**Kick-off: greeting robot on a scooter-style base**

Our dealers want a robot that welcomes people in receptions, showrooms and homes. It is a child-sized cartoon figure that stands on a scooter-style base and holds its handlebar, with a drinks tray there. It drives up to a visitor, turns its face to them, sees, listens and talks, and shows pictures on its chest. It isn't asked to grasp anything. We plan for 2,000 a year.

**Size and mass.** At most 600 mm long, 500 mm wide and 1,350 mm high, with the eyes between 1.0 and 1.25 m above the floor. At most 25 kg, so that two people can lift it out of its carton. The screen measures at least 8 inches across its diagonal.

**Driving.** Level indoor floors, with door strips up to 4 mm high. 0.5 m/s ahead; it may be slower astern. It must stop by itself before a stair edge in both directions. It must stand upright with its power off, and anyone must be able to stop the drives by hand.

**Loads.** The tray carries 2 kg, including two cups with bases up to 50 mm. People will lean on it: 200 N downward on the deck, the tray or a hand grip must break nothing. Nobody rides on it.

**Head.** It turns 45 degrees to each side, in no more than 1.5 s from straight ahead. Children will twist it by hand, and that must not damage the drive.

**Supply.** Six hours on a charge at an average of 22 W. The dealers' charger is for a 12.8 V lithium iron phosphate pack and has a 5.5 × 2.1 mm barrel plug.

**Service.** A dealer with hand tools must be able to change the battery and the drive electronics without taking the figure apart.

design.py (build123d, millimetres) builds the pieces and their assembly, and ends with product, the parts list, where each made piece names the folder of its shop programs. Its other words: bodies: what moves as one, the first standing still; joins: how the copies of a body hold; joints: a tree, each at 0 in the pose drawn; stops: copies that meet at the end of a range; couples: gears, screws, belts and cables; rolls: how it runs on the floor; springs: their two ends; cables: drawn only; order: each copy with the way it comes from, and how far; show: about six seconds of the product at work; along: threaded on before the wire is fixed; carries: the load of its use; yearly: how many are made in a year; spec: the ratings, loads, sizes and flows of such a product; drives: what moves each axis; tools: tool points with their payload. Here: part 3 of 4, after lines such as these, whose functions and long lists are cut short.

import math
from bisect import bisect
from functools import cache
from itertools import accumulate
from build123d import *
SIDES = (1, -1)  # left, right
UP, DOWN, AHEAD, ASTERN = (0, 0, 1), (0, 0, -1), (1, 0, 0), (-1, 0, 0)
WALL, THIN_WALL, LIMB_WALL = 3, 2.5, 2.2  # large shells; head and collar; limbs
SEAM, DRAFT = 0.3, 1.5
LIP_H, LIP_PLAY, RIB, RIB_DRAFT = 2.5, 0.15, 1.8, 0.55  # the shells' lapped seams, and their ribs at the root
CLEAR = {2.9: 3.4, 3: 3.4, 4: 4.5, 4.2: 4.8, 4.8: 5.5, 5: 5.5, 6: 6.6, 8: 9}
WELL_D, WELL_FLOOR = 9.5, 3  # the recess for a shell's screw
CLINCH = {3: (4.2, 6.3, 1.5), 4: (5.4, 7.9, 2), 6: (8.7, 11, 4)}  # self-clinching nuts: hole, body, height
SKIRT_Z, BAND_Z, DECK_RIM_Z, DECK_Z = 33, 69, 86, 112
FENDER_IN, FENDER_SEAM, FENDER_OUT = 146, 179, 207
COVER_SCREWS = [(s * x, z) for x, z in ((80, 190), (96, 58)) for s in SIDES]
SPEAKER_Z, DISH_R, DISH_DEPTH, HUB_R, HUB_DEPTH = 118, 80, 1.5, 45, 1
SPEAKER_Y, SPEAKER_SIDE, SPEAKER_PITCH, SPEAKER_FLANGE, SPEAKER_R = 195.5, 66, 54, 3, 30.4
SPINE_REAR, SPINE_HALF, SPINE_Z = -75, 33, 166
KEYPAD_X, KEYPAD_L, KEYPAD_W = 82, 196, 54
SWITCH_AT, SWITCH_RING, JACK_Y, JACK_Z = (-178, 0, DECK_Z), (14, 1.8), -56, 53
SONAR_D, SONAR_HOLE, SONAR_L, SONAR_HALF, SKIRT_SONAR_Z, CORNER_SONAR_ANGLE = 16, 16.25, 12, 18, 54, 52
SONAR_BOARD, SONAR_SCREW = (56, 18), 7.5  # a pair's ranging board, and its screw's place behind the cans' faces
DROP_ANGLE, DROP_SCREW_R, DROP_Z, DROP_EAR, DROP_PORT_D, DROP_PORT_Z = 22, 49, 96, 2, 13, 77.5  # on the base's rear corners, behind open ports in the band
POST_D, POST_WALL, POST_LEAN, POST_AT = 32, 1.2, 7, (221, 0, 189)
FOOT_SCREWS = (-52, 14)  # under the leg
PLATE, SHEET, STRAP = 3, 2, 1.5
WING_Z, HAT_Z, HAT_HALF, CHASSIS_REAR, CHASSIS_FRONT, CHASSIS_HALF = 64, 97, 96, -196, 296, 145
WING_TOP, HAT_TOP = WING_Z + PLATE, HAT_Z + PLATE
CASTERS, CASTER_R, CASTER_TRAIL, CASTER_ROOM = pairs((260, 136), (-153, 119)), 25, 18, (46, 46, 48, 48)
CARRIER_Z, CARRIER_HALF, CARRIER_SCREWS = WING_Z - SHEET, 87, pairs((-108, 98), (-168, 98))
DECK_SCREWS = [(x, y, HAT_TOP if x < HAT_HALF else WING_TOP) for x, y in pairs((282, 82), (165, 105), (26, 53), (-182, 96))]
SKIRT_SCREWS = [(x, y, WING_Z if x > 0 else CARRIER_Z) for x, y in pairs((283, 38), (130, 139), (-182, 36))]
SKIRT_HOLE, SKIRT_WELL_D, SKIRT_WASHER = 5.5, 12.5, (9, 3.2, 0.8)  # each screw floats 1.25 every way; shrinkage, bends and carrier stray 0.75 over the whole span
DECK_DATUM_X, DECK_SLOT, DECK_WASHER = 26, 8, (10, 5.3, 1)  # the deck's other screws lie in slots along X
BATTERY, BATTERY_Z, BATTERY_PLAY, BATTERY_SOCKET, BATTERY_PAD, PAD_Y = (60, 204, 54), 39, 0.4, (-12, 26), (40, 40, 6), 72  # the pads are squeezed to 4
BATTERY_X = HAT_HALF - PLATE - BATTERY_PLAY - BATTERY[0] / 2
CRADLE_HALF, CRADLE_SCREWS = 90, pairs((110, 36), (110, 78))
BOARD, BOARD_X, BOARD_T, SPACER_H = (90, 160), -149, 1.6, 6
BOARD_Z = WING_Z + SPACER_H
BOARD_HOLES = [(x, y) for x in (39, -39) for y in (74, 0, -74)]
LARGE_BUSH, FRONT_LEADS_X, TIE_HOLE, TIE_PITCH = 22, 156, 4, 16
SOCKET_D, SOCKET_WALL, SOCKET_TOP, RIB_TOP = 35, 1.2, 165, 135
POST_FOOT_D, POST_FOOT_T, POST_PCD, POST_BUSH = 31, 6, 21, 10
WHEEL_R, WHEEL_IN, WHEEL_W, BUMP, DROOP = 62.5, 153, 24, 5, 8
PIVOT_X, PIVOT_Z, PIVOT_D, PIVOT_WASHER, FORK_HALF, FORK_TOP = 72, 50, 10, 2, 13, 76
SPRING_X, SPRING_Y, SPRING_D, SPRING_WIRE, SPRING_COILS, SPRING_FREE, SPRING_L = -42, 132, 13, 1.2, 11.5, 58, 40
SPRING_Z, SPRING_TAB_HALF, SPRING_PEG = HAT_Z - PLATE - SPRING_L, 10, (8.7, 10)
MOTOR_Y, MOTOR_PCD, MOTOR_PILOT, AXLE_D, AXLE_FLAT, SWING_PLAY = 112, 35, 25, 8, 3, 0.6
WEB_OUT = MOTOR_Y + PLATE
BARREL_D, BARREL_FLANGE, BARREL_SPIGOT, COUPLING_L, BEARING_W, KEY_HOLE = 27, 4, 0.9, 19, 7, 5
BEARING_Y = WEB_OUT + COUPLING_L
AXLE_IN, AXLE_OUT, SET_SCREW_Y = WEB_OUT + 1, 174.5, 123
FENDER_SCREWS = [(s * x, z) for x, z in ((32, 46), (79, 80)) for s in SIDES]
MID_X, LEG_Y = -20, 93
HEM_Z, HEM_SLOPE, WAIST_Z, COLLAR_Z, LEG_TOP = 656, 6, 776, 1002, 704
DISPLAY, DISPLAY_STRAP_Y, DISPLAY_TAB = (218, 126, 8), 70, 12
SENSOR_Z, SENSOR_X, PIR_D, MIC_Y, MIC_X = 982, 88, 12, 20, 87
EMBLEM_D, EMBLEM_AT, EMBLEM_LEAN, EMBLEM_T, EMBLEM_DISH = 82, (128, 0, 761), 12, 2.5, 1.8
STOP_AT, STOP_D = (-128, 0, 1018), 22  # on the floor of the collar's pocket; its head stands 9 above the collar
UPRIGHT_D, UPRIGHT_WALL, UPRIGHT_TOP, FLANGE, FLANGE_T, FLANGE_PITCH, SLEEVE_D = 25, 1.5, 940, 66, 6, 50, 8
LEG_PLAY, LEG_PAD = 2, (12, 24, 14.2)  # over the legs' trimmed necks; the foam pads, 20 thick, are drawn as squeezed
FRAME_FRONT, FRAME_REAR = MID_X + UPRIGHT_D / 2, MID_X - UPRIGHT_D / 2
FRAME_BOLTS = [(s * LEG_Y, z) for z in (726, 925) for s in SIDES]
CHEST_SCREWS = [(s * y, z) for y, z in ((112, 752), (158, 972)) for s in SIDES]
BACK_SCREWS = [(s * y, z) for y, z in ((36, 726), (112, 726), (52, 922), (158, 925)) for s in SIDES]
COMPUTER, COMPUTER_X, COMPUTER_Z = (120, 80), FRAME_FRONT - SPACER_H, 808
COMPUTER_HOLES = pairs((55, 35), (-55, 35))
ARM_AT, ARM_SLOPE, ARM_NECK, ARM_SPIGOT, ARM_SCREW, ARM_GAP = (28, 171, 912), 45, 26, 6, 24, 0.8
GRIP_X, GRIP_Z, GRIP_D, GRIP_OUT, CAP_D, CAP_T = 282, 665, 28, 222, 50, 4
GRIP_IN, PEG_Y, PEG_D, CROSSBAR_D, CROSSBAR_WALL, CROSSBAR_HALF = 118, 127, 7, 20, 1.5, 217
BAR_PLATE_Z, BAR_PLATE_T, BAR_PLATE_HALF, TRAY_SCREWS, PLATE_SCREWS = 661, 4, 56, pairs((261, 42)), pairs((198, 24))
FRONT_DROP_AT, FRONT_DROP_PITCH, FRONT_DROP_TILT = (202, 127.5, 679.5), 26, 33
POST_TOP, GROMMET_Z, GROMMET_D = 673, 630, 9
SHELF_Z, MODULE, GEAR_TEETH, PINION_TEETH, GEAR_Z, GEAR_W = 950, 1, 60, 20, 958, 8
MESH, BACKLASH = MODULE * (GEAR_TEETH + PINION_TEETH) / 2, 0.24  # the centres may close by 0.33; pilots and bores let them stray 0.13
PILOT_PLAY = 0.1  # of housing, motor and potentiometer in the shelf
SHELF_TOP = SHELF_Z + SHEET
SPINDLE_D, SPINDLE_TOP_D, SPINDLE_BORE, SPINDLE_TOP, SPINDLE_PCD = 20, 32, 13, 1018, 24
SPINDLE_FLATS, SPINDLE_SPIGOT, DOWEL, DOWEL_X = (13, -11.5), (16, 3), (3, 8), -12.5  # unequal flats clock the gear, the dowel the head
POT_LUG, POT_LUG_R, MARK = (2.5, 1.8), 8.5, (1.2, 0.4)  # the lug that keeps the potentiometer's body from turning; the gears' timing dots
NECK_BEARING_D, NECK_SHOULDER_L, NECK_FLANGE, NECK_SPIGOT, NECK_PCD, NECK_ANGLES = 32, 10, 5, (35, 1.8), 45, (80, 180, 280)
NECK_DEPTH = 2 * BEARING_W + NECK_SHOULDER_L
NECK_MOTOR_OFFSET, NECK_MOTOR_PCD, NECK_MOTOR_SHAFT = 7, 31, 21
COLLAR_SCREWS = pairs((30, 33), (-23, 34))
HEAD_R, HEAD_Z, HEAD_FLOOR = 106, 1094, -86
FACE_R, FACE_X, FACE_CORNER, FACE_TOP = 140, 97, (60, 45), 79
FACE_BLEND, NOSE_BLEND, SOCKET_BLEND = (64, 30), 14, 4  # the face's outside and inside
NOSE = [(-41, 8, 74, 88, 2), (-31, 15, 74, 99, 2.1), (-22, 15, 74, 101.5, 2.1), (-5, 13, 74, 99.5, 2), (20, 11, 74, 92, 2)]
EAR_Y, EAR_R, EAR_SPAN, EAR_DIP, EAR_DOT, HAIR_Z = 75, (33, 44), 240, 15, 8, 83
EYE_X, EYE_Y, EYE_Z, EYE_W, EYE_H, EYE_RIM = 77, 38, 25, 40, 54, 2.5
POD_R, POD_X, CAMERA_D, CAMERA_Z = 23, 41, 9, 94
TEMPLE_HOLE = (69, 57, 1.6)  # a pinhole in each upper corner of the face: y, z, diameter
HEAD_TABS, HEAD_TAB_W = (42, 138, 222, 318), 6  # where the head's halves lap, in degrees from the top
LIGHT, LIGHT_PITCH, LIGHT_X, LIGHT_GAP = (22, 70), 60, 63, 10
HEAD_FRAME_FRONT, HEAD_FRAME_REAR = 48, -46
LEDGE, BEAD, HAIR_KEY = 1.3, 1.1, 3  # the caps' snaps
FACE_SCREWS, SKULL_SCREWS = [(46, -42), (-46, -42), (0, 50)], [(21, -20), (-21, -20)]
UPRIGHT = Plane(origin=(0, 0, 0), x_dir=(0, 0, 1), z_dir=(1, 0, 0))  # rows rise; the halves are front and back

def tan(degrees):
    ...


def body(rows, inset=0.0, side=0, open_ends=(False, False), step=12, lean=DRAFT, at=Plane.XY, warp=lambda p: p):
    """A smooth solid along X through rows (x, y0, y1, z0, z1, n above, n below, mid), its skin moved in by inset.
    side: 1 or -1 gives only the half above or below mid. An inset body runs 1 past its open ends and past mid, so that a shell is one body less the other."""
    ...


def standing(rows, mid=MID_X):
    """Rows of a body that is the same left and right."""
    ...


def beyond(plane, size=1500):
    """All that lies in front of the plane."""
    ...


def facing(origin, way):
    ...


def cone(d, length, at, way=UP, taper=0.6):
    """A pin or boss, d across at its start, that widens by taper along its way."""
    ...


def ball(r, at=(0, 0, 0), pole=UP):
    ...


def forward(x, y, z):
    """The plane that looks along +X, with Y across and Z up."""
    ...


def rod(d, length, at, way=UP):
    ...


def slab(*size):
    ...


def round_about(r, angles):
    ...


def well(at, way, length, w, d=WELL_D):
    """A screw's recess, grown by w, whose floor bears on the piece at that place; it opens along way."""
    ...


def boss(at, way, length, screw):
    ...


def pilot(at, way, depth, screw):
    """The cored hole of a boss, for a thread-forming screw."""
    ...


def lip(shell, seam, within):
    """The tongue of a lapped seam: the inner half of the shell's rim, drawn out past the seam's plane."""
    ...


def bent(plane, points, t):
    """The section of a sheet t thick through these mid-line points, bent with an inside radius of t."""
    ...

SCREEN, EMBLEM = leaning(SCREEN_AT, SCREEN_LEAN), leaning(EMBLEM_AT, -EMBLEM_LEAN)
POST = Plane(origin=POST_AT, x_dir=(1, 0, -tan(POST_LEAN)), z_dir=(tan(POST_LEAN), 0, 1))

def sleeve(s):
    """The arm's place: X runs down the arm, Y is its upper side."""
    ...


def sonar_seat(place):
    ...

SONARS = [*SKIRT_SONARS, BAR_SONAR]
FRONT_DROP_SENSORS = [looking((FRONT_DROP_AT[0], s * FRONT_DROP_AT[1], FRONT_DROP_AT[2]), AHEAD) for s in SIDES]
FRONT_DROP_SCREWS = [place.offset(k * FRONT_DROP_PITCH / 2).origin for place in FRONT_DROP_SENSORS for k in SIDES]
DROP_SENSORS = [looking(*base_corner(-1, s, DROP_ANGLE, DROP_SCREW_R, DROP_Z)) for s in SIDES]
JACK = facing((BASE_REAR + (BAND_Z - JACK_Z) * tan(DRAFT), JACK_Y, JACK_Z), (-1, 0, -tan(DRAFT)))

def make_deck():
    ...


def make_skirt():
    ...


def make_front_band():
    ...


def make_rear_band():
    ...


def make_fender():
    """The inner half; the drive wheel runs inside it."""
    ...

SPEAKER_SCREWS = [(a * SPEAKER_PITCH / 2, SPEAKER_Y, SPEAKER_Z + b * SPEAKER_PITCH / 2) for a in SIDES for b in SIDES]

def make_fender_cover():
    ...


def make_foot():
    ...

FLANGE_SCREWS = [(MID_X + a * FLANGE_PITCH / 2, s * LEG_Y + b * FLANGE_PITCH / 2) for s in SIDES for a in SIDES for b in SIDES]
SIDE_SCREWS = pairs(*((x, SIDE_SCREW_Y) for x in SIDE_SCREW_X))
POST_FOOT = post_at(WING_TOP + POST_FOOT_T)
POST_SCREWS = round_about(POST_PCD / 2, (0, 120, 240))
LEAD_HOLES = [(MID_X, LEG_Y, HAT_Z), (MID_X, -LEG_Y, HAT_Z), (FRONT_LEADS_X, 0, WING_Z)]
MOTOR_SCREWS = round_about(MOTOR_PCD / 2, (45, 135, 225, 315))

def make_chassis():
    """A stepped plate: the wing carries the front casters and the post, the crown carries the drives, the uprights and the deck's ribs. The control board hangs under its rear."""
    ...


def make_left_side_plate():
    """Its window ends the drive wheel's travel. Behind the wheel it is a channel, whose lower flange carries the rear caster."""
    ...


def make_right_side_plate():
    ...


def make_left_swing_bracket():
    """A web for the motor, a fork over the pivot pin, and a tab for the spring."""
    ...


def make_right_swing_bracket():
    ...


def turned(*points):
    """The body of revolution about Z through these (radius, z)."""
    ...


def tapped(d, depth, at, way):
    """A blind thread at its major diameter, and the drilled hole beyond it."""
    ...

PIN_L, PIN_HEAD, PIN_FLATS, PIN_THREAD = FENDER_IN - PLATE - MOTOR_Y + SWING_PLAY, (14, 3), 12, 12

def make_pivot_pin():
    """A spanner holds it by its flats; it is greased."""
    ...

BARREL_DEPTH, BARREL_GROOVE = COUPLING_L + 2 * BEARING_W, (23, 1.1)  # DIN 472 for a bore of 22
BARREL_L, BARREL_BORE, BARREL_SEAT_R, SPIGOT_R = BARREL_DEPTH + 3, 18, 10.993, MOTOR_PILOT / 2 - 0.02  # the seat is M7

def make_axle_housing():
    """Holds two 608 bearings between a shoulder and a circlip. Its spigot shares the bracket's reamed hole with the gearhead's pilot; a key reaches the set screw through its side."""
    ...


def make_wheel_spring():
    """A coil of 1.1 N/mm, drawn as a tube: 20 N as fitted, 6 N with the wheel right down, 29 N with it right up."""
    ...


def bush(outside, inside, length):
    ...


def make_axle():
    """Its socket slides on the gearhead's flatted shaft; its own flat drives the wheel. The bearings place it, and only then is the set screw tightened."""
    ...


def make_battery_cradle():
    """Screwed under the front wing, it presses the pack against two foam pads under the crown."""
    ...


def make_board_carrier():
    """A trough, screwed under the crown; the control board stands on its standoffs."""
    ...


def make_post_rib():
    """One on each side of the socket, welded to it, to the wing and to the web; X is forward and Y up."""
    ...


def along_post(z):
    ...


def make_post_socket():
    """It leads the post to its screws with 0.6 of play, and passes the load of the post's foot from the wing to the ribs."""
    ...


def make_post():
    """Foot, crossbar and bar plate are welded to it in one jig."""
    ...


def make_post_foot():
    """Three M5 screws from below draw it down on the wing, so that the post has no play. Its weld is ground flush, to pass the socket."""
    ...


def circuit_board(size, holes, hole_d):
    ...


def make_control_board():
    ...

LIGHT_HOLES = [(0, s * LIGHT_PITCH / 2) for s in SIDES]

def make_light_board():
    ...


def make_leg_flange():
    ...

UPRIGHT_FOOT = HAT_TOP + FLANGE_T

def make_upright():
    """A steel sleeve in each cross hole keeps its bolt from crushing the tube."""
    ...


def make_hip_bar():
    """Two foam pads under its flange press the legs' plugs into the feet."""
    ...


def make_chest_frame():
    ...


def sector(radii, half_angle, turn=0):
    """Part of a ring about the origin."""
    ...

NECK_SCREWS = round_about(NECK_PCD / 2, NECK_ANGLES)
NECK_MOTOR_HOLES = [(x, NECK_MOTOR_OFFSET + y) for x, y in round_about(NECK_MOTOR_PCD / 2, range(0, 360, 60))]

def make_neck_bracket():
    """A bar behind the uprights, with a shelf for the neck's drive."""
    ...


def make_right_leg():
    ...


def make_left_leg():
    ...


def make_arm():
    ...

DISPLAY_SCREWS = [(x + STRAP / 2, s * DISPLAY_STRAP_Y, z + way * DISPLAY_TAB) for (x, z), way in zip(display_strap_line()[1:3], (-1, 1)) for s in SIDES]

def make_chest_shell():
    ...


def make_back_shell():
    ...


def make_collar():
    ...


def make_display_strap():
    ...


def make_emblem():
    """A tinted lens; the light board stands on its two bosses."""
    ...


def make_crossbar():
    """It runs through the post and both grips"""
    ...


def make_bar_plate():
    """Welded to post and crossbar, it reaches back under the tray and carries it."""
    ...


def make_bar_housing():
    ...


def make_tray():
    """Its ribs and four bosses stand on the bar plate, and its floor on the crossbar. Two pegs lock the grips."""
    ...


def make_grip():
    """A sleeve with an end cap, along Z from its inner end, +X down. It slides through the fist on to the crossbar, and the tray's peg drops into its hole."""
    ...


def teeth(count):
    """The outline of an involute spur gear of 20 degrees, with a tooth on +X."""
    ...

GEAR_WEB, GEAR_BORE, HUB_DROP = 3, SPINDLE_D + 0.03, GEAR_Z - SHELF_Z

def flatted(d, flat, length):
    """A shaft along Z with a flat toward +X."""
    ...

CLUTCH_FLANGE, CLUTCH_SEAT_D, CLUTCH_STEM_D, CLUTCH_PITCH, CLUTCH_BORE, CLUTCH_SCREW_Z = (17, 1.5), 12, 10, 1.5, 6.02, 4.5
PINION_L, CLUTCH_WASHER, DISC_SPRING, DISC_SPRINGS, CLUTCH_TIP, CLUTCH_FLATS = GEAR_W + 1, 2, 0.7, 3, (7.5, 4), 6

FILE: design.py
def make_drive_pinion():
    with BuildPart() as pinion:
        extrude(teeth(PINION_TEETH), GEAR_W)
        add(cone(16, PINION_L - GEAR_W, (0, 0, GEAR_W), UP, -10))  # holds the washer clear of the gear
        add([rod(CLUTCH_SEAT_D + 0.06, GEAR_WEB, (0, 0, 0)), cone(CLUTCH_SEAT_D + 0.06, PINION_L, (0, 0, GEAR_WEB))], mode=Mode.SUBTRACT)
    return pinion.part


NECK_SEAT_R, NECK_BORE_R = NECK_BEARING_D / 2 - 0.01, 14.5  # the seats are N7
NECK_OUTSIDE = [(NECK_SEAT_R + 2.5, NECK_DEPTH), (NECK_SEAT_R + 3, NECK_DEPTH - 0.5), (NECK_SEAT_R + 3, NECK_FLANGE), (27, NECK_FLANGE), (27, 0)]
NECK_PILOT = [(NECK_SPIGOT[0] / 2 - 0.3, -NECK_SPIGOT[1]), (NECK_SPIGOT[0] / 2, 0.3 - NECK_SPIGOT[1]), (NECK_SPIGOT[0] / 2, 0)]
NECK_UPPER_SEAT, NECK_LOWER_SEAT = ([(NECK_SEAT_R + 0.5, mouth), (NECK_SEAT_R, mouth + way * 0.5), (NECK_SEAT_R, floor), (NECK_BORE_R, floor)]
                                    for mouth, way, floor in ((-NECK_SPIGOT[1], 1, BEARING_W), (NECK_DEPTH, -1, NECK_DEPTH - BEARING_W)))


def make_neck_housing():
    """Hangs under the shelf, centred by its spigot. A 6804 bearing is pressed in from each end, against the shoulder between them."""
    with BuildPart() as housing:
        add(turned(*NECK_OUTSIDE, *NECK_PILOT[::-1], *NECK_UPPER_SEAT, *NECK_LOWER_SEAT[::-1]))
        add([rod(3, NECK_FLANGE, (x, y, 0)) for x, y in NECK_SCREWS], mode=Mode.SUBTRACT)
    return housing.part


CLIP_T, CLIP_GROOVE, SPINDLE_END = 1.2, (19, 1.3), 4  # DIN 471 for a shaft of 20
SPINDLE_PLAY = 0.3  # over the circlip, for the scatter of the gear's hub; the head's weight takes it up
SPINDLE_FOOT = SHELF_Z - NECK_DEPTH - SPINDLE_PLAY - SPINDLE_END
SPINDLE_L, SPINDLE_SHOULDER, SPINDLE_FLAT_H = SPINDLE_TOP - SPINDLE_FOOT, GEAR_Z + GEAR_WEB - SPINDLE_FOOT, 6
SPINDLE_SCREWS, SPINDLE_THREAD, SPINDLE_TIP = round_about(SPINDLE_PCD / 2, (0, 120, 240)), 8, SPINDLE_L + SPINDLE_SPIGOT[1]
SPINDLE_NOSE = [(SPINDLE_SPIGOT[0] / 2 - 0.5, SPINDLE_TIP), (SPINDLE_SPIGOT[0] / 2, SPINDLE_TIP - 0.5), (SPINDLE_SPIGOT[0] / 2, SPINDLE_L), (SPINDLE_TOP_D / 2, SPINDLE_L)]
SPINDLE_MOUTH = [(SPINDLE_BORE / 2 + 0.5, SPINDLE_TIP), (SPINDLE_BORE / 2, SPINDLE_TIP - 0.5)]
DOWEL_HOLE, DOWEL_DEPTH, DOWEL_PROUD = DOWEL[0] - 0.02, 6.5, 2.5


def make_spindle():
    """Its spigot centres the head frame, and leads the cables out over a chamfer."""
    r, groove = SPINDLE_D / 2, SPINDLE_END - CLIP_GROOVE[1]
    with BuildPart() as spindle:
        add(turned((SPINDLE_BORE / 2, 0), (r - 0.5, 0), (r, 0.5), (r, groove), (CLIP_GROOVE[0] / 2, groove), (CLIP_GROOVE[0] / 2, SPINDLE_END), (r, SPINDLE_END), (r, SPINDLE_SHOULDER),
                   (SPINDLE_TOP_D / 2, SPINDLE_SHOULDER), *SPINDLE_NOSE[::-1], *SPINDLE_MOUTH))
        with Locations(*[(flat + s * 5, 0, SPINDLE_SHOULDER) for flat, s in zip(SPINDLE_FLATS, SIDES)]):
            Box(10, SPINDLE_TOP_D, 2 * SPINDLE_FLAT_H, mode=Mode.SUBTRACT)
        add([tapped(3, SPINDLE_THREAD, (x, y, SPINDLE_L), DOWN) for x, y in SPINDLE_SCREWS], mode=Mode.SUBTRACT)
        add(on((DOWEL_X, 0, SPINDLE_L), DOWN) * turned((0, 0), (DOWEL_HOLE / 2, 0), (DOWEL_HOLE / 2, DOWEL_DEPTH), (0, DOWEL_DEPTH + 0.3 * DOWEL_HOLE)), mode=Mode.SUBTRACT)
    return spindle.part


# ---------------------------------------------------------------- head

def make_head_frame():
    """A U on the spindle: the face is screwed to its front leg, the rear shell to its back leg"""
    base, front, rear = SPINDLE_TOP - HEAD_Z, HEAD_FRAME_FRONT - SHEET / 2, HEAD_FRAME_REAR + SHEET / 2
    with BuildPart() as frame:
        extrude(bent(Plane.XZ, [(rear, -10), (rear, base + SHEET / 2), (front, base + SHEET / 2), (front, -50)], SHEET), 29, both=True)
        with BuildSketch(forward(HEAD_FRAME_FRONT, 0, 0)):
            with Locations((0, FACE_SCREWS[0][1])):
                RectangleRounded(108, 16, 5)
            with Locations((0, 4)):
                RectangleRounded(18, 108, 5)
        extrude(amount=-SHEET)
        holes = [rod(CLEAR[4.2], SHEET, (HEAD_FRAME_FRONT, y, z), ASTERN) for y, z in FACE_SCREWS] + [rod(CLINCH[4][0], SHEET, (HEAD_FRAME_REAR, y, z), AHEAD) for y, z in SKULL_SCREWS]
        add(holes + [rod(SPINDLE_SPIGOT[0] + PILOT_PLAY, SHEET, (0, 0, base)), rod(DOWEL[0] + 2 * PILOT_PLAY, SHEET, (DOWEL_X, 0, base))] + [rod(CLEAR[3], SHEET, (x, y, base)) for x, y in SPINDLE_SCREWS], mode=Mode.SUBTRACT)
    return frame.part


def funnel(z, lift=0):
    """The cone from the head's centre that meets the ball at z; its seam stands square to the wall."""
    r = math.sqrt(HEAD_R ** 2 - z ** 2)
    return turned((0, z / 2 + lift), (r / 2, z / 2 + lift), (1.5 * r, 1.5 * z + lift), (0, 1.5 * z + lift))


CAP_SEATS = [(EAR_Y, (0, 1, 0)), (EAR_Y, (0, -1, 0)), (HAIR_Z, UP)]


def head_openings():
    """What the ear caps, the hair and the collar take from the ball."""
    return [facing((0, 0, 0), way).location * funnel(z) for z, way in (*CAP_SEATS, (-HEAD_FLOOR, DOWN))]


def lip_edge(z):
    """Radius and height of the ledge inside the opening whose seam lies at z."""
    share = 1 - THIN_WALL / HEAD_R
    return share * math.sqrt(HEAD_R ** 2 - z ** 2) - 0.2, share * z - LEDGE


def head_ledges():
    """A square ledge round each cap's opening."""
    edges = [(*lip_edge(z), way) for z, way in CAP_SEATS]
    return [facing((0, 0, 0), way).location * turned((r, z), (r + 2 * LEDGE, z), (r, z + 2 * LEDGE)) for r, z, way in edges]


def hair_key(play=0):
    """On the left of the hair's lip; it sits in a notch at the head's seam and keeps the camera looking forward."""
    r, z = lip_edge(HAIR_Z)
    return Pos(0, r - 0.2, z - 0.4 - 6 * play) * slab(HAIR_KEY + 2 * play, 2 * (BEAD + 0.15 + play), 3 + 12 * play)


def head_lap(w, depth):
    """The inner half of the wall, on the four short arcs where the head's halves meet."""
    with BuildPart() as lap:
        with BuildSketch(forward(-1, 0, 0)):
            add([sector((HEAD_R - 2 * THIN_WALL, HEAD_R - w), math.degrees((HEAD_TAB_W / 2 + THIN_WALL / 2 - w) / HEAD_R), 90 + angle) for angle in HEAD_TABS])
        extrude(amount=1 + depth)
    return lap.part


@cache
def face_form(w):
    with BuildPart() as form:
        with BuildSketch(Plane.XY) as profile:  # a ball, flattened in front
            Circle(HEAD_R - w)
            with Locations((FACE_X - FACE_R, 0)):
                Circle(FACE_R - w, mode=Mode.INTERSECT)
            with Locations((-5, 0)):
                Rectangle(2 * HEAD_R, HEAD_R + 5, align=Align.MIN, mode=Mode.INTERSECT)
            fillet(profile.vertices().sort_by(Axis.X)[-2], FACE_BLEND[w > 0])
        revolve(axis=Axis.X)
        add(body(standing(NOSE, 84), w, step=5, at=UPRIGHT))
        if not w:
            fillet(form.edges(Select.NEW), NOSE_BLEND)
        for s in SIDES:  # the eye sockets
            for x, grow in ((EYE_X - w, 0.8 * w + SEAM), (EYE_X + 24, w + 9)):
                with BuildSketch(forward(x, s * EYE_Y, EYE_Z)):
                    Ellipse(EYE_W / 2 + grow, EYE_H / 2 + grow)
            loft(mode=Mode.SUBTRACT)
            if not w:
                fillet(form.edges(Select.NEW), SOCKET_BLEND)
    return form.part


EYE_SCREWS = [(LIGHT_X, s * EYE_Y, EYE_Z + z) for s in SIDES for _, z in LIGHT_HOLES]


def make_face_shell():
    posts = [(HEAD_FRAME_FRONT, y, z) for y, z in FACE_SCREWS]
    with BuildPart() as face:
        add(face_form(0))
        add(face_form(THIN_WALL), mode=Mode.SUBTRACT)
        add(head_ledges())
        add([beyond(facing((0, 0, 0), ASTERN)), *head_openings()], mode=Mode.SUBTRACT)
        add(head_lap(THIN_WALL / 2, LIP_H + SEAM), mode=Mode.SUBTRACT)
        add([rod(TEMPLE_HOLE[2], HEAD_R / 2, (HEAD_R / 3, s * TEMPLE_HOLE[0], TEMPLE_HOLE[1]), AHEAD) for s in SIDES], mode=Mode.SUBTRACT)
        add(hair_key(0.2), mode=Mode.SUBTRACT)
        with BuildPart():
            add([boss(at, AHEAD, 55, 4.2) for at in posts] + [boss(at, AHEAD, 40, 2.9) for at in EYE_SCREWS])
            add(face_form(THIN_WALL / 2), mode=Mode.INTERSECT)
        add([pilot(at, AHEAD, 36 if at[1] == 0 else 30.5, 4.2) for at in posts] + [pilot(at, AHEAD, 10, 2.9) for at in EYE_SCREWS], mode=Mode.SUBTRACT)
        with BuildSketch(forward(EYE_X + 1, 0, EYE_Z)):
            with Locations((EYE_Y, 0), (-EYE_Y, 0)):
                Ellipse(EYE_W / 2 - 5.5, EYE_H / 2 - 5.5)
        extrude(amount=-THIN_WALL - 1.5, mode=Mode.SUBTRACT)
        for s in SIDES:  # the seams over the brow and under the chin
            crest = Vector(math.sqrt(HEAD_R ** 2 - FACE_TOP ** 2), 0, s * FACE_TOP)
            normal = (crest - Vector(FACE_CORNER[0], 0, s * FACE_CORNER[1])).cross(Vector(0, -s, 0)).normalized()
            depth = crest.dot(normal)
            seam = Solid.make_torus(math.sqrt((HEAD_R + 0.15) ** 2 - depth ** 2), 0.7, Plane(normal * depth, (0, 1, 0), normal))
            add(seam & beyond(facing((0, 0, 0), (0, 0, s))), mode=Mode.SUBTRACT)
    return face.part


@cache
def skull_form(w):
    with BuildPart() as form:
        add(ball(HEAD_R - w, pole=(0, 1, 0)))
        add([well((HEAD_FRAME_REAR, y, z), ASTERN, 70, w * WALL / THIN_WALL) for y, z in SKULL_SCREWS], mode=Mode.SUBTRACT)
    return form.part


def make_rear_head_shell():
    front = beyond(facing((-SEAM / 2, 0, 0), AHEAD))
    with BuildPart() as shell:
        add(skull_form(0))
        add(skull_form(THIN_WALL), mode=Mode.SUBTRACT)
        add(front, mode=Mode.SUBTRACT)
        add([ledge - front for ledge in head_ledges()])
        add(head_openings(), mode=Mode.SUBTRACT)
        add(lip(shell.part, forward(-SEAM / 2, 0, 0), head_lap(THIN_WALL / 2 + LIP_PLAY, LIP_H)))
        add(hair_key(0.2), mode=Mode.SUBTRACT)
        add([rod(CLEAR[4], 5, (HEAD_FRAME_REAR + 1, y, z), ASTERN) for y, z in SKULL_SCREWS], mode=Mode.SUBTRACT)
    return shell.part


def cap_r(z):
    return math.sqrt(HEAD_R ** 2 - (z + 0.8) ** 2)


def cap(outer, inner, z):
    """A cap whose seam lies at z: the bead on its lip snaps behind the ledge in the head's opening."""
    r, edge = lip_edge(z)
    with BuildPart() as part:
        add(outer)
        add(inner, mode=Mode.SUBTRACT)
        add(turned((r - 1, edge + 3), (r + 1, edge + 1.6), (r - 0.6, edge + 0.1)))  # the lip's root
        add(funnel(z, SEAM / 2), mode=Mode.INTERSECT)
        add(cone(2 * cap_r(z), 2 * HEAD_R, (0, 0, 0), UP, 0), mode=Mode.INTERSECT)
        add(turned((r - 1.6, edge + 3.7), (r - 0.1, edge + 2.2), (r - 0.1, edge - 0.1), (r + BEAD, edge - 0.1), (r + BEAD, edge - 0.5), (r - 0.6, edge - 3.4), (r - 1.4, edge - 3.4)))
    return part.part


def ear_mark(grow):
    """The C and the dot, along Z."""
    with BuildPart() as mark:
        with BuildSketch(Plane.XY.offset(EAR_Y)):
            add(sector((EAR_R[0] - grow, EAR_R[1] + grow), EAR_SPAN / 2 + grow, 180))
            Circle(EAR_DOT / 2 + grow)
        extrude(amount=HEAD_R - EAR_Y + 5)
    return mark.part


def make_ear_cap():
    with BuildPart() as ear:
        add(cap(ball(HEAD_R), ball(HEAD_R - THIN_WALL), EAR_Y))
        add(ear_mark(0.15), mode=Mode.SUBTRACT)
    return ear.part


def make_ear_trim():
    """A tinted window that is cemented behind the ear cap and shows through it."""
    inside = HEAD_R - THIN_WALL
    with BuildPart() as trim:
        add(ear_mark(0) & ball(HEAD_R + 0.2))
        add(rod(2 * EAR_R[1] + 6, 40, (0, 0, EAR_Y)) & ball(inside))
        add(ball(inside - 1.4), mode=Mode.SUBTRACT)
    return trim.part


def hair_form(w):
    return ball(HEAD_R - w) + ball(POD_R - w, (POD_X, 0, HAIR_Z), (0, 1, 0))


def make_hair():
    """The camera looks out of the pod at its front."""
    with BuildPart() as hair:
        add(cap(hair_form(0), hair_form(THIN_WALL), HAIR_Z))
        add(hair_key())
        add(rod(CAMERA_D + 0.2, 30, (POD_X + 6, 0, CAMERA_Z), AHEAD), mode=Mode.SUBTRACT)
    return hair.part


def make_eye_rim():
    with BuildPart() as rim:
        with BuildSketch():
            Ellipse(EYE_W / 2, EYE_H / 2)
            Ellipse(EYE_W / 2 - EYE_RIM, EYE_H / 2 - EYE_RIM, mode=Mode.SUBTRACT)
        extrude(amount=EYE_RIM)
    return rim.part


def eye_dome(w):
    across, high = EYE_W / 2 - EYE_RIM - 0.15, EYE_H / 2 - EYE_RIM - 0.15
    with BuildPart() as dome:
        with BuildSketch(Plane.XZ):
            Ellipse(across - w, 9 - w)
            Rectangle(across, 9, align=Align.MIN, mode=Mode.INTERSECT)
        revolve(axis=Axis.Z)
    return dome.part.transform_geometry(Matrix([[1, 0, 0, 0], [0, (high - w) / (across - w), 0, 0], [0, 0, 1, 0]]))


def make_eye_lens():
    with BuildPart() as lens:
        add(eye_dome(0))
        add(eye_dome(2), mode=Mode.SUBTRACT)
    return lens.part


# ---------------------------------------------------------------- bought parts

def screw(standard, d, length):
    """Its origin lies under the head; the shank points to -Z."""
    across, high = {"ISO4762": {4: (7, 4), 5: (8.5, 5), 6: (10, 6)}, "ISO7380": {4: (7.6, 2.2), 6: (10.5, 3.3)}, "ISO7045": {3: (5.6, 2.4), 4: (8, 3.1)}, "TAPPING": {2.9: (5.5, 2.4), 4.2: (8, 3.5), 4.8: (9.1, 4)}}[standard][d]
    point, tip = (0.8 * d, 0.1 * d) if standard == "TAPPING" else (0.1 * d, 0.4 * d)
    shoulder, crown = {"ISO4762": (0.9, 0.45), "ISO7380": (0.3, 0.25)}.get(standard, (0.5, 0.32))
    with BuildPart() as part:
        add(turned((0, -length), (tip, -length), (d / 2, point - length), (d / 2, 0), (across / 2, 0), (across / 2, shoulder * high), (crown * across, high), (0, high)))
        with BuildSketch(Plane.XY.offset(high)):
            if standard in ("ISO4762", "ISO7380"):
                RegularPolygon((0.4 if standard == "ISO4762" else 0.32) * d, 6, major_radius=False)
            else:
                Rectangle(d, 0.22 * d)
                Rectangle(0.22 * d, d)
        extrude(amount=-0.55 * high, mode=Mode.SUBTRACT)
    return part.part


def nut(d, flats, high, collar=0):
    """collar: the height of a lock nut's ring."""
    with BuildPart() as part:
        with BuildSketch():
            RegularPolygon(flats / 2, 6, major_radius=False)
            Circle(d / 2, mode=Mode.SUBTRACT)
        extrude(amount=high)
        if collar:
            add(Pos(0, 0, high) * bush(flats - 0.6, d, collar))
    return part.part


def dowel(d, length):
    return turned((0, 0), (0.4 * d, 0), (d / 2, 0.1 * d), (d / 2, length - 0.1 * d), (0.4 * d, length), (0, length))


def clinch_nut(d):
    """Its body stands on z = 0, and its shank goes down into the sheet."""
    shank, across, high = CLINCH[d]
    return stepped((shank, -0.9, 0), (across, 0, high)) - rod(d, high + 0.9, (0, 0, -0.9))


def stepped(*steps):
    """Cylinders along Z, each (diameter, from, to)."""
    with BuildPart() as part:
        add([rod(d, end - start, (0, 0, start)) for d, start, end in steps])
    return part.part


def make_wheel_motor():
    """Gearhead, motor and encoder, behind the mounting face z = 0."""
    with BuildPart() as motor:
        add(stepped((2 * SPIGOT_R, 0, 2), (42, -38, 0), (38.5, -93, -38), (35, -104, -93)))
        add([rod(AXLE_D + 0.1, 10, (0, 0, -8))] + [rod(4, 8, (x, y, 0), DOWN) for x, y in MOTOR_SCREWS], mode=Mode.SUBTRACT)
    return motor.part


def output_shaft(d, flat, inside, round_to, length):
    with BuildPart() as shaft:
        add(rod(d, inside + round_to, (0, 0, -inside)))
        add(Pos(0, 0, round_to) * flatted(d, flat, length - round_to))
        add(turned((d / 2 - 0.5, length), (d / 2, length - 0.5), (d, length - 0.5), (d, length)), mode=Mode.SUBTRACT)
    return shaft.part

def make_neck_motor():
    """Its shaft stands off the gearhead's centre."""
    with BuildPart() as motor:
        add([rod(12, 6, (0, 0, 0)), rod(37, 27, (0, NECK_MOTOR_OFFSET, 0), DOWN), rod(33, 56, (0, NECK_MOTOR_OFFSET, 0), DOWN)])
        add([rod(6.1, 14, (0, 0, -8))] + [rod(3, 6, (x, y, 0), DOWN) for x, y in NECK_MOTOR_HOLES], mode=Mode.SUBTRACT)
    return motor.part


def make_potentiometer():
    return stepped((8, 0, 7), (22, -11, 0)) + rod(*POT_LUG, (-POT_LUG_R, 0, 0)) - rod(6.1, 13, (0, 0, -6))


def make_wheel():
    """Along Z from the nose of its hub, which bears on the outer bearing's inner ring."""
    nose = WHEEL_IN - BEARING_Y - 2 * BEARING_W
    rim, hub_end = nose + WHEEL_W, AXLE_OUT - BEARING_Y - 2 * BEARING_W + 0.5
    with BuildPart() as wheel:
        add(turned((0, 0), (6, 0), (6, nose), (11, nose), (11, nose + 10), (46, nose + 10), (46, nose), (WHEEL_R, nose), (WHEEL_R, rim), (46, rim), (46, rim - 10), (11, rim - 10), (11, hub_end), (0, hub_end)))
        fillet([e for e in wheel.edges().filter_by(GeomType.CIRCLE) if e.radius > WHEEL_R - 1], 6)
        add([rod(AXLE_D + 0.05, nose, (0, 0, 0)), flatted(AXLE_D + 0.05, AXLE_FLAT + 0.03, hub_end)], mode=Mode.SUBTRACT)
    return wheel.part


def make_caster_stem():
    return stepped((8, 0, 10), (28, -4, 0), (10, -8, -4))


def make_caster_fork():
    """About the swivel's axis, from the chassis down; the wheel trails behind."""
    axle = CASTER_R - WING_Z
    with BuildPart() as fork:
        with BuildSketch(Plane.XZ) as cheek:
            Polygon((14, -4.1), (-16, -4.1), (-CASTER_TRAIL - 8, axle + 6), (-CASTER_TRAIL - 4, axle - 8), (-CASTER_TRAIL + 8, axle - 5), (14, -13), align=None)
            fillet([v for v in cheek.vertices() if v.Y < -10], 4)
        extrude(amount=13, both=True)
        with Locations((0, 0, -10)):
            Box(90, 22, 60, align=(Align.CENTER, Align.CENTER, Align.MAX), mode=Mode.SUBTRACT)
        add([rod(6, 26, (-CASTER_TRAIL, -13, axle), (0, 1, 0))] + [cone(10, 1.5, (-CASTER_TRAIL, s * 13, axle), (0, s, 0), -45) for s in SIDES])  # the axle's riveted heads
        add(rod(10.1, 4.1, (0, 0, -8.1)), mode=Mode.SUBTRACT)
    return fork.part


def make_caster_wheel():
    with BuildPart() as wheel:
        add(turned((3.05, -10.8), (7, -10.8), (8, -8), (16, -8), (17, -10), (CASTER_R, -10), (CASTER_R, 10), (17, 10), (16, 8), (8, 8), (7, 10.8), (3.05, 10.8)))
        fillet([e for e in wheel.edges().filter_by(GeomType.CIRCLE) if e.radius > CASTER_R - 1], 4)
    return wheel.part


def make_battery():
    """Twelve 26650 cells, two by two by three, with the protection board beside them and a socket on top."""
    with BuildPart() as pack:
        Box(*BATTERY, align=(Align.CENTER, Align.CENTER, Align.MIN))
        fillet(pack.edges(), 5)
        add(Pos(*BATTERY_SOCKET, BATTERY[2]) * slab(10, 5, 7))
    return pack.part


def make_speaker():
    """Its flange and gasket lie on z = 0 and it sounds toward +Z; its back is a closed can."""
    with BuildPart() as speaker:
        with BuildSketch():
            RectangleRounded(SPEAKER_SIDE, SPEAKER_SIDE, 6)
            with GridLocations(SPEAKER_PITCH, SPEAKER_PITCH, 2, 2):
                Circle(CLEAR[2.9] / 2, mode=Mode.SUBTRACT)
        extrude(amount=-SPEAKER_FLANGE)
        add(rod(2 * SPEAKER_R, 15, (0, 0, 0), DOWN))
        add(turned((0, 0), (SPEAKER_R - 2, 0), (9, -6), (0, -4)), mode=Mode.SUBTRACT)
    return speaker.part


SONAR_SOCKET = (SONAR_BOARD[0] / 2 - 1, 3, -SONAR_L - BOARD_T - 2)  # the mouth of the socket at each end


def make_sonar():
    """Sender and receiver on their ranging board, with a lug between them; it looks along Z, and Y is up."""
    can = rod(SONAR_D, SONAR_L, (0, 0, 0), DOWN) - turned((0, 0), (6.5, 0), (3, -2), (0, -1))
    x, y, z = SONAR_SOCKET
    with BuildPart() as sonar:
        add([Pos(s * SONAR_HALF, 0) * can for s in SIDES] + [Pos(0, 0, -SONAR_L - BOARD_T) * slab(*SONAR_BOARD, BOARD_T), Pos(0, 0.5, -SONAR_L) * slab(9, 1, SONAR_L - 3.5)])
        with Locations((x - 3, y, z), (3 - x, y, z)):
            Box(6, 8, 4)
        with Locations((0, y, z + 1.25)):  # burst driver, echo amplifier and timer
            Box(28, 8, 1.5)
        add(rod(CLEAR[2.9], 1, (0, 0, -SONAR_SCREW), (0, 1, 0)), mode=Mode.SUBTRACT)
    return sonar.part


DROP_SOCKET = (9.5, -6, 8)


def make_drop_sensor():
    """It hangs by its ear under y = 0; its window is the bevel between +Z and -Y."""
    with BuildPart() as sensor:
        with BuildSketch(Plane.ZY):
            Polygon((5, 0), (5, -14), (9.8, -14), (14.8, -9), (14.8, 0), align=None)
        extrude(amount=DROP_SOCKET[0], both=True)
        add(Pos(0, -DROP_EAR / 2, -4) * slab(9, DROP_EAR, 9))
        add(rod(CLEAR[2.9], DROP_EAR, (0, 0, 0), (0, -1, 0)), mode=Mode.SUBTRACT)
    return sensor.part


FRONT_DROP_SOCKET = (6, -6.5, -3)


def make_front_drop_sensor():
    """It hangs by two ears under y = 0; its window is the sloping underside."""
    half, deep = 8, 9
    with BuildPart() as sensor:
        with BuildSketch(Plane.ZY):
            Polygon((-half, 4), (-half, -deep), (-2, -deep), (half, (half + 2) * tan(FRONT_DROP_TILT) - deep), (half, 4), align=None)
        extrude(amount=FRONT_DROP_SOCKET[0], both=True)
        with BuildSketch(Plane.XZ):
            SlotCenterToCenter(FRONT_DROP_PITCH, 8, rotation=90)
            with GridLocations(0, FRONT_DROP_PITCH, 1, 2):
                Circle(CLEAR[2.9] / 2, mode=Mode.SUBTRACT)
        extrude(amount=DROP_EAR)
    return sensor.part


def make_keypad():
    with BuildPart() as pad:
        with BuildSketch():
            RectangleRounded(KEYPAD_L, KEYPAD_W, 8)
        extrude(amount=0.8)
        with BuildSketch(Plane.XY.offset(0.8)):
            with Locations((48, 0)):
                with GridLocations(21, 22, 4, 2):
                    RectangleRounded(15, 15, 3)
            with Locations((-56, 0)):
                RectangleRounded(14, 38, 3)
        extrude(amount=0.6)
    return pad.part


def make_computer():
    with BuildPart() as computer:
        add(circuit_board(COMPUTER, COMPUTER_HOLES, 3.2))
        for x, y, size in ((0, 2, (36, 36, 10)), (-52, 0, (12, 44, 7)), (52, 0, (12, 44, 7)), (0, 33, (70, 8, 5)), (0, -33, (70, 8, 5))):  # heat sink and sockets
            with Locations((x, y, BOARD_T)):
                Box(*size, align=(Align.CENTER, Align.CENTER, Align.MIN))
    return computer.part


def make_push_button(d, cap_d, cap_h, depth):
    """A panel button; the panel's face is z = 0."""
    with BuildPart() as button:
        add(stepped((d, -depth, 0), (d + 4, 0, 2), (min(cap_d, d) - 3, 2, cap_h), (cap_d, max(cap_h - 9, 2), cap_h)))
        fillet(button.edges().group_by(Axis.Z)[-1], cap_h / 7)
    return button.part


def make_presence_sensor():
    with BuildPart() as sensor:
        add(stepped((PIR_D, -9, 4.5)))
        fillet(sensor.edges().group_by(Axis.Z)[-1], 4.4)
    return sensor.part


def cable_bush(d, rim, length, wall=1.5):
    """Its rim lies on z = 0. Its barbs are drawn as a tight shank"""
    return stepped((d + 0.04, -length, 0), (rim, 0, 1)) - rod(d - 2 * wall, length + 1, (0, 0, -length))


def make_grommet():
    """As it lies in the post's wall, about the post's axis."""
    wall, lips = (Pos(0, 0, -GROMMET_D) * bush(POST_D + 2 * t, POST_D - 2 * (POST_WALL + t), 2 * GROMMET_D) for t in (0, 1.2))
    with BuildPart() as grommet:
        add((rod(GROMMET_D + 3, POST_D, (0, 0, 0), AHEAD) & lips) - wall)
        add(rod(GROMMET_D, POST_D, (0, 0, 0), AHEAD) & lips)
        add(rod(GROMMET_D - 2.5, POST_D, (0, 0, 0), AHEAD), mode=Mode.SUBTRACT)
    return grommet.part


def make_disc_spring():
    """As fitted; free, it is 1.15 high."""
    return turned((10, 0), (10, 0.5), (5.1, DISC_SPRING), (5.1, DISC_SPRING - 0.5))


def make_push_on_ring():
    """Its six sprung teeth bite into a 6 mm shaft."""
    with BuildPart() as clip:
        with BuildSketch():
            Circle(7.5)
            Circle(2.95, mode=Mode.SUBTRACT)
            with PolarLocations(3.5, 6):
                Rectangle(4, 1.2, mode=Mode.SUBTRACT)
        extrude(amount=0.25)
    return clip.part


def circlip(radii, t):
    with BuildPart() as clip:
        extrude(sector(radii, 168), t, dir=UP)
    return clip.part


# ---------------------------------------------------------------- assembly

FASTENERS = {"Motor screw": "ISO4762 M4x12", "Wheel screw": "ISO7380 M4x10", "Pivot screw": "ISO7380 M6x12", "Side plate screw": "ISO7380 M6x10", "Flange screw": "ISO7380 M6x10", "Sensor screw": "TAPPING 2.9x9.5",
             "Cradle screw": "ISO7045 M3x6", "Carrier screw": "ISO7045 M3x6", "Board screw": "ISO7045 M3x6", "Fender screw": "ISO7045 M3x6", "Deck screw": "TAPPING 4.8x13", "Foot screw": "TAPPING 4.2x13", "Skirt screw": "ISO7045 M3x8",
             "Cover screw": "TAPPING 4.2x13", "Speaker screw": "TAPPING 2.9x9.5", "Post screw": "ISO4762 M5x10", "Frame bolt": "ISO4762 M5x40", "Chest screw": "TAPPING 4.2x38", "Back screw": "ISO7045 M4x8",
             "Display screw": "TAPPING 2.9x9.5", "Light screw": "TAPPING 2.9x9.5", "Arm screw": "ISO7045 M4x14", "Tray screw": "TAPPING 4.2x16", "Plate screw": "TAPPING 4.2x13", "Neck screw": "ISO7045 M3x6",
             "Collar screw": "ISO7045 M4x8", "Spindle screw": "ISO7045 M3x8", "Face screw": "TAPPING 4.2x13", "Head screw": "ISO7045 M4x8"}


def on(point, way=UP):
    """The place of a part whose +Z points that way."""
    return facing(point, way).location


def outboard(s, x, y, z, way=1):
    """A place on side s, y from the middle, whose +Z points outward, or inward."""
    return Plane((x, s * y, z), AHEAD, (0, s * way, 0)).location


def on_axle(s, y):
    """A place on the drive axle whose +Z points outward, and +X down."""
    return Plane((0, s * y, WHEEL_R), DOWN, (0, s, 0)).location


def level(x, y, z):
    """A place that looks forward, with Y up."""
    return forward(x, y, z).location


if __name__ == "__main__":
    TURN = {1: Location(), -1: Rot(0, 0, 180)}  # the left piece, turned round, is the right one
    HEAD = Pos(0, 0, HEAD_Z)
    EARS = [HEAD * outboard(s, 0, 0, 0) * Rot(0, 0, s * EAR_DIP) for s in SIDES]
    PINIONS = [Pos(0, s * MESH, 0) * Rot(0, 0, 180 / PINION_TEETH) for s in SIDES]
    CLUTCH = Pos(0, 0, GEAR_Z) * PINIONS[0]
    LIGHTS = [HEAD * Plane((LIGHT_X, s * EYE_Y, EYE_Z), (0, -1, 0), AHEAD).location * Pos(0, 0, -BOARD_T) for s in SIDES] + [EMBLEM.offset(-EMBLEM_T - LIGHT_GAP - BOARD_T).location]
    ARM_SEATS = [sleeve(s).location * on((0, 0, k * ARM_SCREW), ASTERN) for s in SIDES for k in SIDES]
    WHEEL_Y = BEARING_Y + 2 * BEARING_W

    fender, cover, foot, flange, upright, arm, grip = make_fender(), make_fender_cover(), make_foot(), make_leg_flange(), make_upright(), make_arm(), make_grip()
    pin, axle_housing, axle, post_rib, display_strap = make_pivot_pin(), make_axle_housing(), make_axle(), make_post_rib(), make_display_strap()
    ear_cap, ear_trim, eye_rim, eye_lens, light_board = make_ear_cap(), make_ear_trim(), make_eye_rim(), make_eye_lens(), make_light_board()
    wheel_motor, wheel, stem, fork, caster_wheel, speaker, sonar = make_wheel_motor(), make_wheel(), make_caster_stem(), make_caster_fork(), make_caster_wheel(), make_speaker(), make_sonar()
    standoff = bush(CLINCH[3][0], 3, SHEET + SPACER_H)

    def copies(part, places):
        return [place * part for place in places]

    def fasteners(name, places):
        standard, size = FASTENERS[name].split()
        return copies(screw(standard, *map(float, size.lstrip("M").split("x"))), places)

    assembly = Compound(children=[
        Location() * make_chassis(),  # Chassis-1
        POST.location * make_post_socket(),  # Post socket-1
        *copies(post_rib, [Plane.XZ.offset(z).location for z in (-SOCKET_D / 2 - PLATE, SOCKET_D / 2)]),  # Post rib
        *copies(clinch_nut(6), [Pos(x, y, HAT_TOP) for x, y in SIDE_SCREWS]),  # Side plate nut
        Location() * make_left_side_plate(),  # Left side plate-1
        Location() * make_right_side_plate(),  # Right side plate-1
        Location() * make_left_swing_bracket(),  # Left swing bracket-1
        Location() * make_right_swing_bracket(),  # Right swing bracket-1
        *copies(pin, [outboard(s, PIVOT_X, FENDER_IN - PLATE - PIN_L, PIVOT_Z) for s in SIDES]),  # Pivot pin
        *copies(bush(20, 10.5, 2), [outboard(s, PIVOT_X, FENDER_IN - PLATE - 2, PIVOT_Z) for s in SIDES]),  # Pivot washer
        *fasteners("Pivot screw", [outboard(s, PIVOT_X, FENDER_IN, PIVOT_Z) for s in SIDES]),  # Pivot screw
        *copies(make_wheel_spring(), [Pos(SPRING_X, s * SPRING_Y, SPRING_Z) for s in SIDES]),  # Wheel spring
        *copies(bush(SPRING_PEG[0], 6, SPRING_PEG[1]), [on((SPRING_X, s * SPRING_Y, z), way) for s in SIDES for z, way in ((SPRING_Z - PLATE, UP), (HAT_Z, DOWN))]),  # Spring peg
        *copies(wheel_motor, [outboard(s, 0, MOTOR_Y, WHEEL_R) for s in SIDES]),  # Wheel motor
        *copies(output_shaft(AXLE_D, AXLE_FLAT, 8, 4, 16), [on_axle(s, MOTOR_Y) for s in SIDES]),  # Wheel motor shaft
        *copies(axle, [on_axle(s, AXLE_IN) for s in SIDES]),  # Axle
        *copies(rod(4, 5, (0, 0, 0), DOWN), [on((0, s * SET_SCREW_Y, WHEEL_R - AXLE_FLAT - 5), DOWN) for s in SIDES]),  # Set screw
        *copies(axle_housing, [on_axle(s, WEB_OUT) for s in SIDES]),  # Axle housing
        *copies(circlip((9.2, BARREL_GROOVE[0] / 2), 1), [on_axle(s, WHEEL_Y) for s in SIDES]),  # Bearing circlip
        *copies(bush(22, 13, BEARING_W), [outboard(s, 0, BEARING_Y + k * BEARING_W, WHEEL_R) for s in SIDES for k in (0, 1)]),  # Axle bearing outer
        *copies(bush(12.5, AXLE_D, BEARING_W), [outboard(s, 0, BEARING_Y + k * BEARING_W, WHEEL_R) for s in SIDES for k in (0, 1)]),  # Axle bearing inner
        *fasteners("Motor screw", [outboard(s, x, WEB_OUT + BARREL_FLANGE, WHEEL_R + z) for s in SIDES for x, z in MOTOR_SCREWS]),  # Motor screw
        *copies(wheel, [on_axle(s, WHEEL_Y) for s in SIDES]),  # Wheel
        *copies(bush(12, 4.3, 1), [outboard(s, 0, AXLE_OUT + 0.5, WHEEL_R) for s in SIDES]),  # Wheel washer
        *fasteners("Wheel screw", [outboard(s, 0, AXLE_OUT + 1.5, WHEEL_R) for s in SIDES]),  # Wheel screw
        *fasteners("Side plate screw", [on((x, y, HAT_Z - PLATE), DOWN) for x, y in SIDE_SCREWS]),  # Side plate screw
        *copies(stem, [Pos(x, y, WING_Z) for x, y in CASTERS]),  # Caster stem
        *copies(fork, [Pos(x, y, WING_Z) for x, y in CASTERS]),  # Caster fork
        *copies(caster_wheel, [outboard(1, x - CASTER_TRAIL, y, CASTER_R) for x, y in CASTERS[:2]]),  # Front caster wheel
        *copies(caster_wheel, [outboard(1, x - CASTER_TRAIL, y, CASTER_R) for x, y in CASTERS[2:]]),  # Rear caster wheel
        *copies(nut(8, 13, 6.8), [Pos(x, y, WING_TOP) for x, y in CASTERS]),  # Caster nut
        Pos(BATTERY_X, 0, BATTERY_Z) * make_battery(),  # Battery-1
        *copies(slab(*BATTERY_PAD), [Pos(BATTERY_X, s * PAD_Y, HAT_Z - BATTERY_PAD[2]) for s in SIDES]),  # Battery pad
        Location() * make_battery_cradle(),  # Battery cradle-1
        *fasteners("Cradle screw", [on((x, y, WING_Z - SHEET), DOWN) for x, y in CRADLE_SCREWS]),  # Cradle screw
        Location() * make_board_carrier(),  # Board carrier-1
        *fasteners("Carrier screw", [on((x, y, HAT_Z - SHEET), DOWN) for x, y in CARRIER_SCREWS]),  # Carrier screw
        *copies(clinch_nut(3), [Pos(x, y, WING_Z) for x, y, z in SKIRT_SCREWS if z == CARRIER_Z]),  # Skirt nut
        Pos(BOARD_X, 0, BOARD_Z) * make_control_board(),  # Control board-1
        Plane((COMPUTER_X, 0, COMPUTER_Z), (0, -1, 0), ASTERN).location * make_computer(),  # Computer-1
        *copies(standoff, [Pos(BOARD_X + x, y, CARRIER_Z) for x, y in BOARD_HOLES] + [on((FRAME_FRONT + SHEET, y, COMPUTER_Z + z), ASTERN) for y, z in COMPUTER_HOLES]),  # Standoff
        *fasteners("Board screw", [on((BOARD_X + x, y, BOARD_Z + BOARD_T)) for x, y in BOARD_HOLES] + [on((COMPUTER_X - BOARD_T, y, COMPUTER_Z + z), ASTERN) for y, z in COMPUTER_HOLES]),  # Board screw
        *copies(fender, TURN.values()),  # Fender
        *fasteners("Fender screw", [outboard(s, x, FENDER_IN + WALL, z) for s in SIDES for x, z in FENDER_SCREWS]),  # Fender screw
        *copies(cover, TURN.values()),  # Fender cover
        *fasteners("Cover screw", [outboard(s, x, FENDER_SEAM + WELL_FLOOR, z) for s in SIDES for x, z in COVER_SCREWS]),  # Cover screw
        *copies(speaker, [outboard(s, 0, SPEAKER_Y, SPEAKER_Z) for s in SIDES]),  # Speaker
        *fasteners("Speaker screw", [outboard(s, x, y - SPEAKER_FLANGE, z, -1) for s in SIDES for x, y, z in SPEAKER_SCREWS]),  # Speaker screw
        Location() * make_deck(),  # Deck-1
        *copies(bush(*DECK_WASHER), [on((x, y, z - PLATE), DOWN) for x, y, z in DECK_SCREWS]),  # Deck washer
        *fasteners("Deck screw", [on((x, y, z - PLATE - DECK_WASHER[2]), DOWN) for x, y, z in DECK_SCREWS]),  # Deck screw
        Pos(KEYPAD_X, 0, SPINE_Z) * make_keypad(),  # Keypad-1
        Pos(*SWITCH_AT) * make_push_button(19, 16, 2.5, 20),  # Main switch-1
        Pos(*SWITCH_AT) * Pos(0, 0, -WALL - 3) * nut(19, 22, 3),  # Main switch nut-1
        *copies(foot, [Pos(0, s * LEG_Y, 0) for s in SIDES]),  # Foot
        *fasteners("Foot screw", [on((x, s * LEG_Y, DECK_Z - WALL), DOWN) for s in SIDES for x in FOOT_SCREWS]),  # Foot screw
        Location() * make_front_band(),  # Front band-1
        Location() * make_rear_band(),  # Rear band-1
        Location() * make_skirt(),  # Skirt-1
        *copies(bush(*SKIRT_WASHER), [on((x, y, z - WELL_FLOOR), DOWN) for x, y, z in SKIRT_SCREWS]),  # Skirt washer
        *fasteners("Skirt screw", [on((x, y, z - WELL_FLOOR - SKIRT_WASHER[2]), DOWN) for x, y, z in SKIRT_SCREWS]),  # Skirt screw
        *copies(sonar, [place.location for place in SONARS]),  # Sonar
        *copies(make_drop_sensor(), [place.location for place in DROP_SENSORS]),  # Drop sensor
        *copies(make_front_drop_sensor(), [place.location for place in FRONT_DROP_SENSORS]),  # Front drop sensor
        *fasteners("Sensor screw", [on(sonar_seat(place) + (0, 0, 1)) for place in SONARS] + [on(at - (0, 0, DROP_EAR), DOWN) for at in [place.origin for place in DROP_SENSORS] + FRONT_DROP_SCREWS]),  # Sensor screw
        JACK.location * (stepped((10, 0, 2), (8, -8, 0), (6.5, -13, -8)) - rod(5.6, 9, (0, 0, -7))),  # Charge jack-1
        JACK.offset(-WALL - 4).location * nut(8, 13, 4),  # Jack nut-1
        *copies(flange, [Pos(MID_X, s * LEG_Y, HAT_TOP) for s in SIDES]),  # Leg flange
        *copies(upright, [Pos(MID_X, s * LEG_Y, UPRIGHT_FOOT) for s in SIDES]),  # Upright
        *fasteners("Flange screw", [on((x, y, HAT_Z), DOWN) for x, y in FLANGE_SCREWS]),  # Flange screw
        *copies(cable_bush(LARGE_BUSH, UPRIGHT_D, PLATE), [on(at, DOWN) for at in LEAD_HOLES] + [Pos(MID_X, s * LEG_Y, UPRIGHT_TOP) for s in SIDES]),  # Large cable bush
        Location() * make_left_leg(),  # Left leg-1
        Location() * make_right_leg(),  # Right leg-1
        Location() * make_hip_bar(),  # Hip bar-1
        *copies(slab(*LEG_PAD), [Pos(FRAME_REAR - 10, s * (LEG_Y - 9), LEG_TOP + LEG_PLAY - LEG_PAD[2]) for s in SIDES]),  # Leg pad
        Location() * make_chest_frame(),  # Chest frame-1
        Location() * make_neck_bracket(),  # Neck bracket-1
        *copies(clinch_nut(4), [on((FRAME_REAR, y, z), AHEAD) for y, z in BACK_SCREWS] + [on((x, y, SHELF_Z), DOWN) for x, y in COLLAR_SCREWS] + [HEAD * on((HEAD_FRAME_REAR + SHEET, y, z), AHEAD) for y, z in SKULL_SCREWS]),  # Shell nut
        *copies(bush(SLEEVE_D, 5.3, UPRIGHT_D), [on((FRAME_REAR, y, z), AHEAD) for y, z in FRAME_BOLTS]),  # Bolt sleeve
        *fasteners("Frame bolt", [on((FRAME_REAR - SHEET, y, z), ASTERN) for y, z in FRAME_BOLTS]),  # Frame bolt
        *copies(nut(5, 8, 4.7, 1.5), [on((FRAME_FRONT + SHEET, y, z), AHEAD) for y, z in FRAME_BOLTS]),  # Frame nut
        Location() * make_chest_shell(),  # Chest shell-1
        *fasteners("Chest screw", [on((FRAME_FRONT, y, z), ASTERN) for y, z in CHEST_SCREWS]),  # Chest screw
        SCREEN.offset(-DISPLAY[2]).location * slab(*DISPLAY),  # Display-1
        *copies(display_strap, [Pos(0, s * DISPLAY_STRAP_Y, 0) for s in SIDES]),  # Display strap
        *fasteners("Display screw", [on((x - STRAP, y, z), ASTERN) for x, y, z in DISPLAY_SCREWS]),  # Display screw
        on((SENSOR_X, 0, SENSOR_Z), AHEAD) * make_presence_sensor(),  # Presence sensor-1
        *copies(rod(6, 3, (0, 0, 0), DOWN), [on((MIC_X, s * MIC_Y, SENSOR_Z), AHEAD) for s in SIDES]),  # Microphone
        EMBLEM.offset(-EMBLEM_T).location * make_emblem(),  # Emblem-1
        *copies(light_board, LIGHTS),  # Light board
        *fasteners("Light screw", [place * on((x, y, 0), DOWN) for place in LIGHTS for x, y in LIGHT_HOLES]),  # Light screw
        *copies(arm, [sleeve(s).location for s in SIDES]),  # Arm
        *copies(stepped((9, -ARM_GAP, 0), (6, -10, -ARM_GAP)) - rod(4, 10, (0, 0, 0), DOWN), ARM_SEATS),  # Rivet nut
        *copies(bush(12, 4.3, 1), [seat * Pos(0, 0, WALL) for seat in ARM_SEATS]),  # Arm washer
        *fasteners("Arm screw", [seat * Pos(0, 0, WALL + 1) for seat in ARM_SEATS]),  # Arm screw
        Location() * make_back_shell(),  # Back shell-1
        *fasteners("Back screw", [on((FRAME_REAR - SHEET - WELL_FLOOR, y, z), ASTERN) for y, z in BACK_SCREWS]),  # Back screw
        Pos(*STOP_AT) * make_push_button(STOP_D, 36, 22, 36),  # Stop button-1
        Pos(*STOP_AT) * Pos(0, 0, -THIN_WALL - 5) * nut(STOP_D, 27, 5),  # Stop button nut-1
        Location() * make_collar(),  # Collar-1
        *fasteners("Collar screw", [on((x, y, SHELF_TOP + WELL_FLOOR)) for x, y in COLLAR_SCREWS]),  # Collar screw
        POST.location * make_post(),  # Post-1
        Pos(POST_FOOT.X, 0, WING_TOP) * make_post_foot(),  # Post foot-1
        *fasteners("Post screw", [on((POST_FOOT.X + x, y, WING_Z), DOWN) for x, y in POST_SCREWS]),  # Post screw
        on((POST_FOOT.X, 0, WING_Z), DOWN) * cable_bush(POST_BUSH, POST_BUSH + 2, PLATE + POST_FOOT_T + 1, 1),  # Post bush-1
        POST.offset(along_post(GROMMET_Z)).location * make_grommet(),  # Grommet-1
        outboard(1, GRIP_X, -CROSSBAR_HALF, GRIP_Z) * make_crossbar(),  # Crossbar-1
        Pos(0, 0, BAR_PLATE_Z) * make_bar_plate(),  # Bar plate-1
        Location() * make_bar_housing(),  # Bar housing-1
        Location() * make_tray(),  # Tray-1
        *fasteners("Tray screw", [on((x, y, BAR_PLATE_Z - WELL_FLOOR), DOWN) for x, y in TRAY_SCREWS]),  # Tray screw
        *fasteners("Plate screw", [on((x, y, BAR_PLATE_Z), DOWN) for x, y in PLATE_SCREWS]),  # Plate screw
        *copies(grip, [Plane((GRIP_X, s * GRIP_IN, GRIP_Z), DOWN, (0, s, 0)).location for s in SIDES]),  # Grip
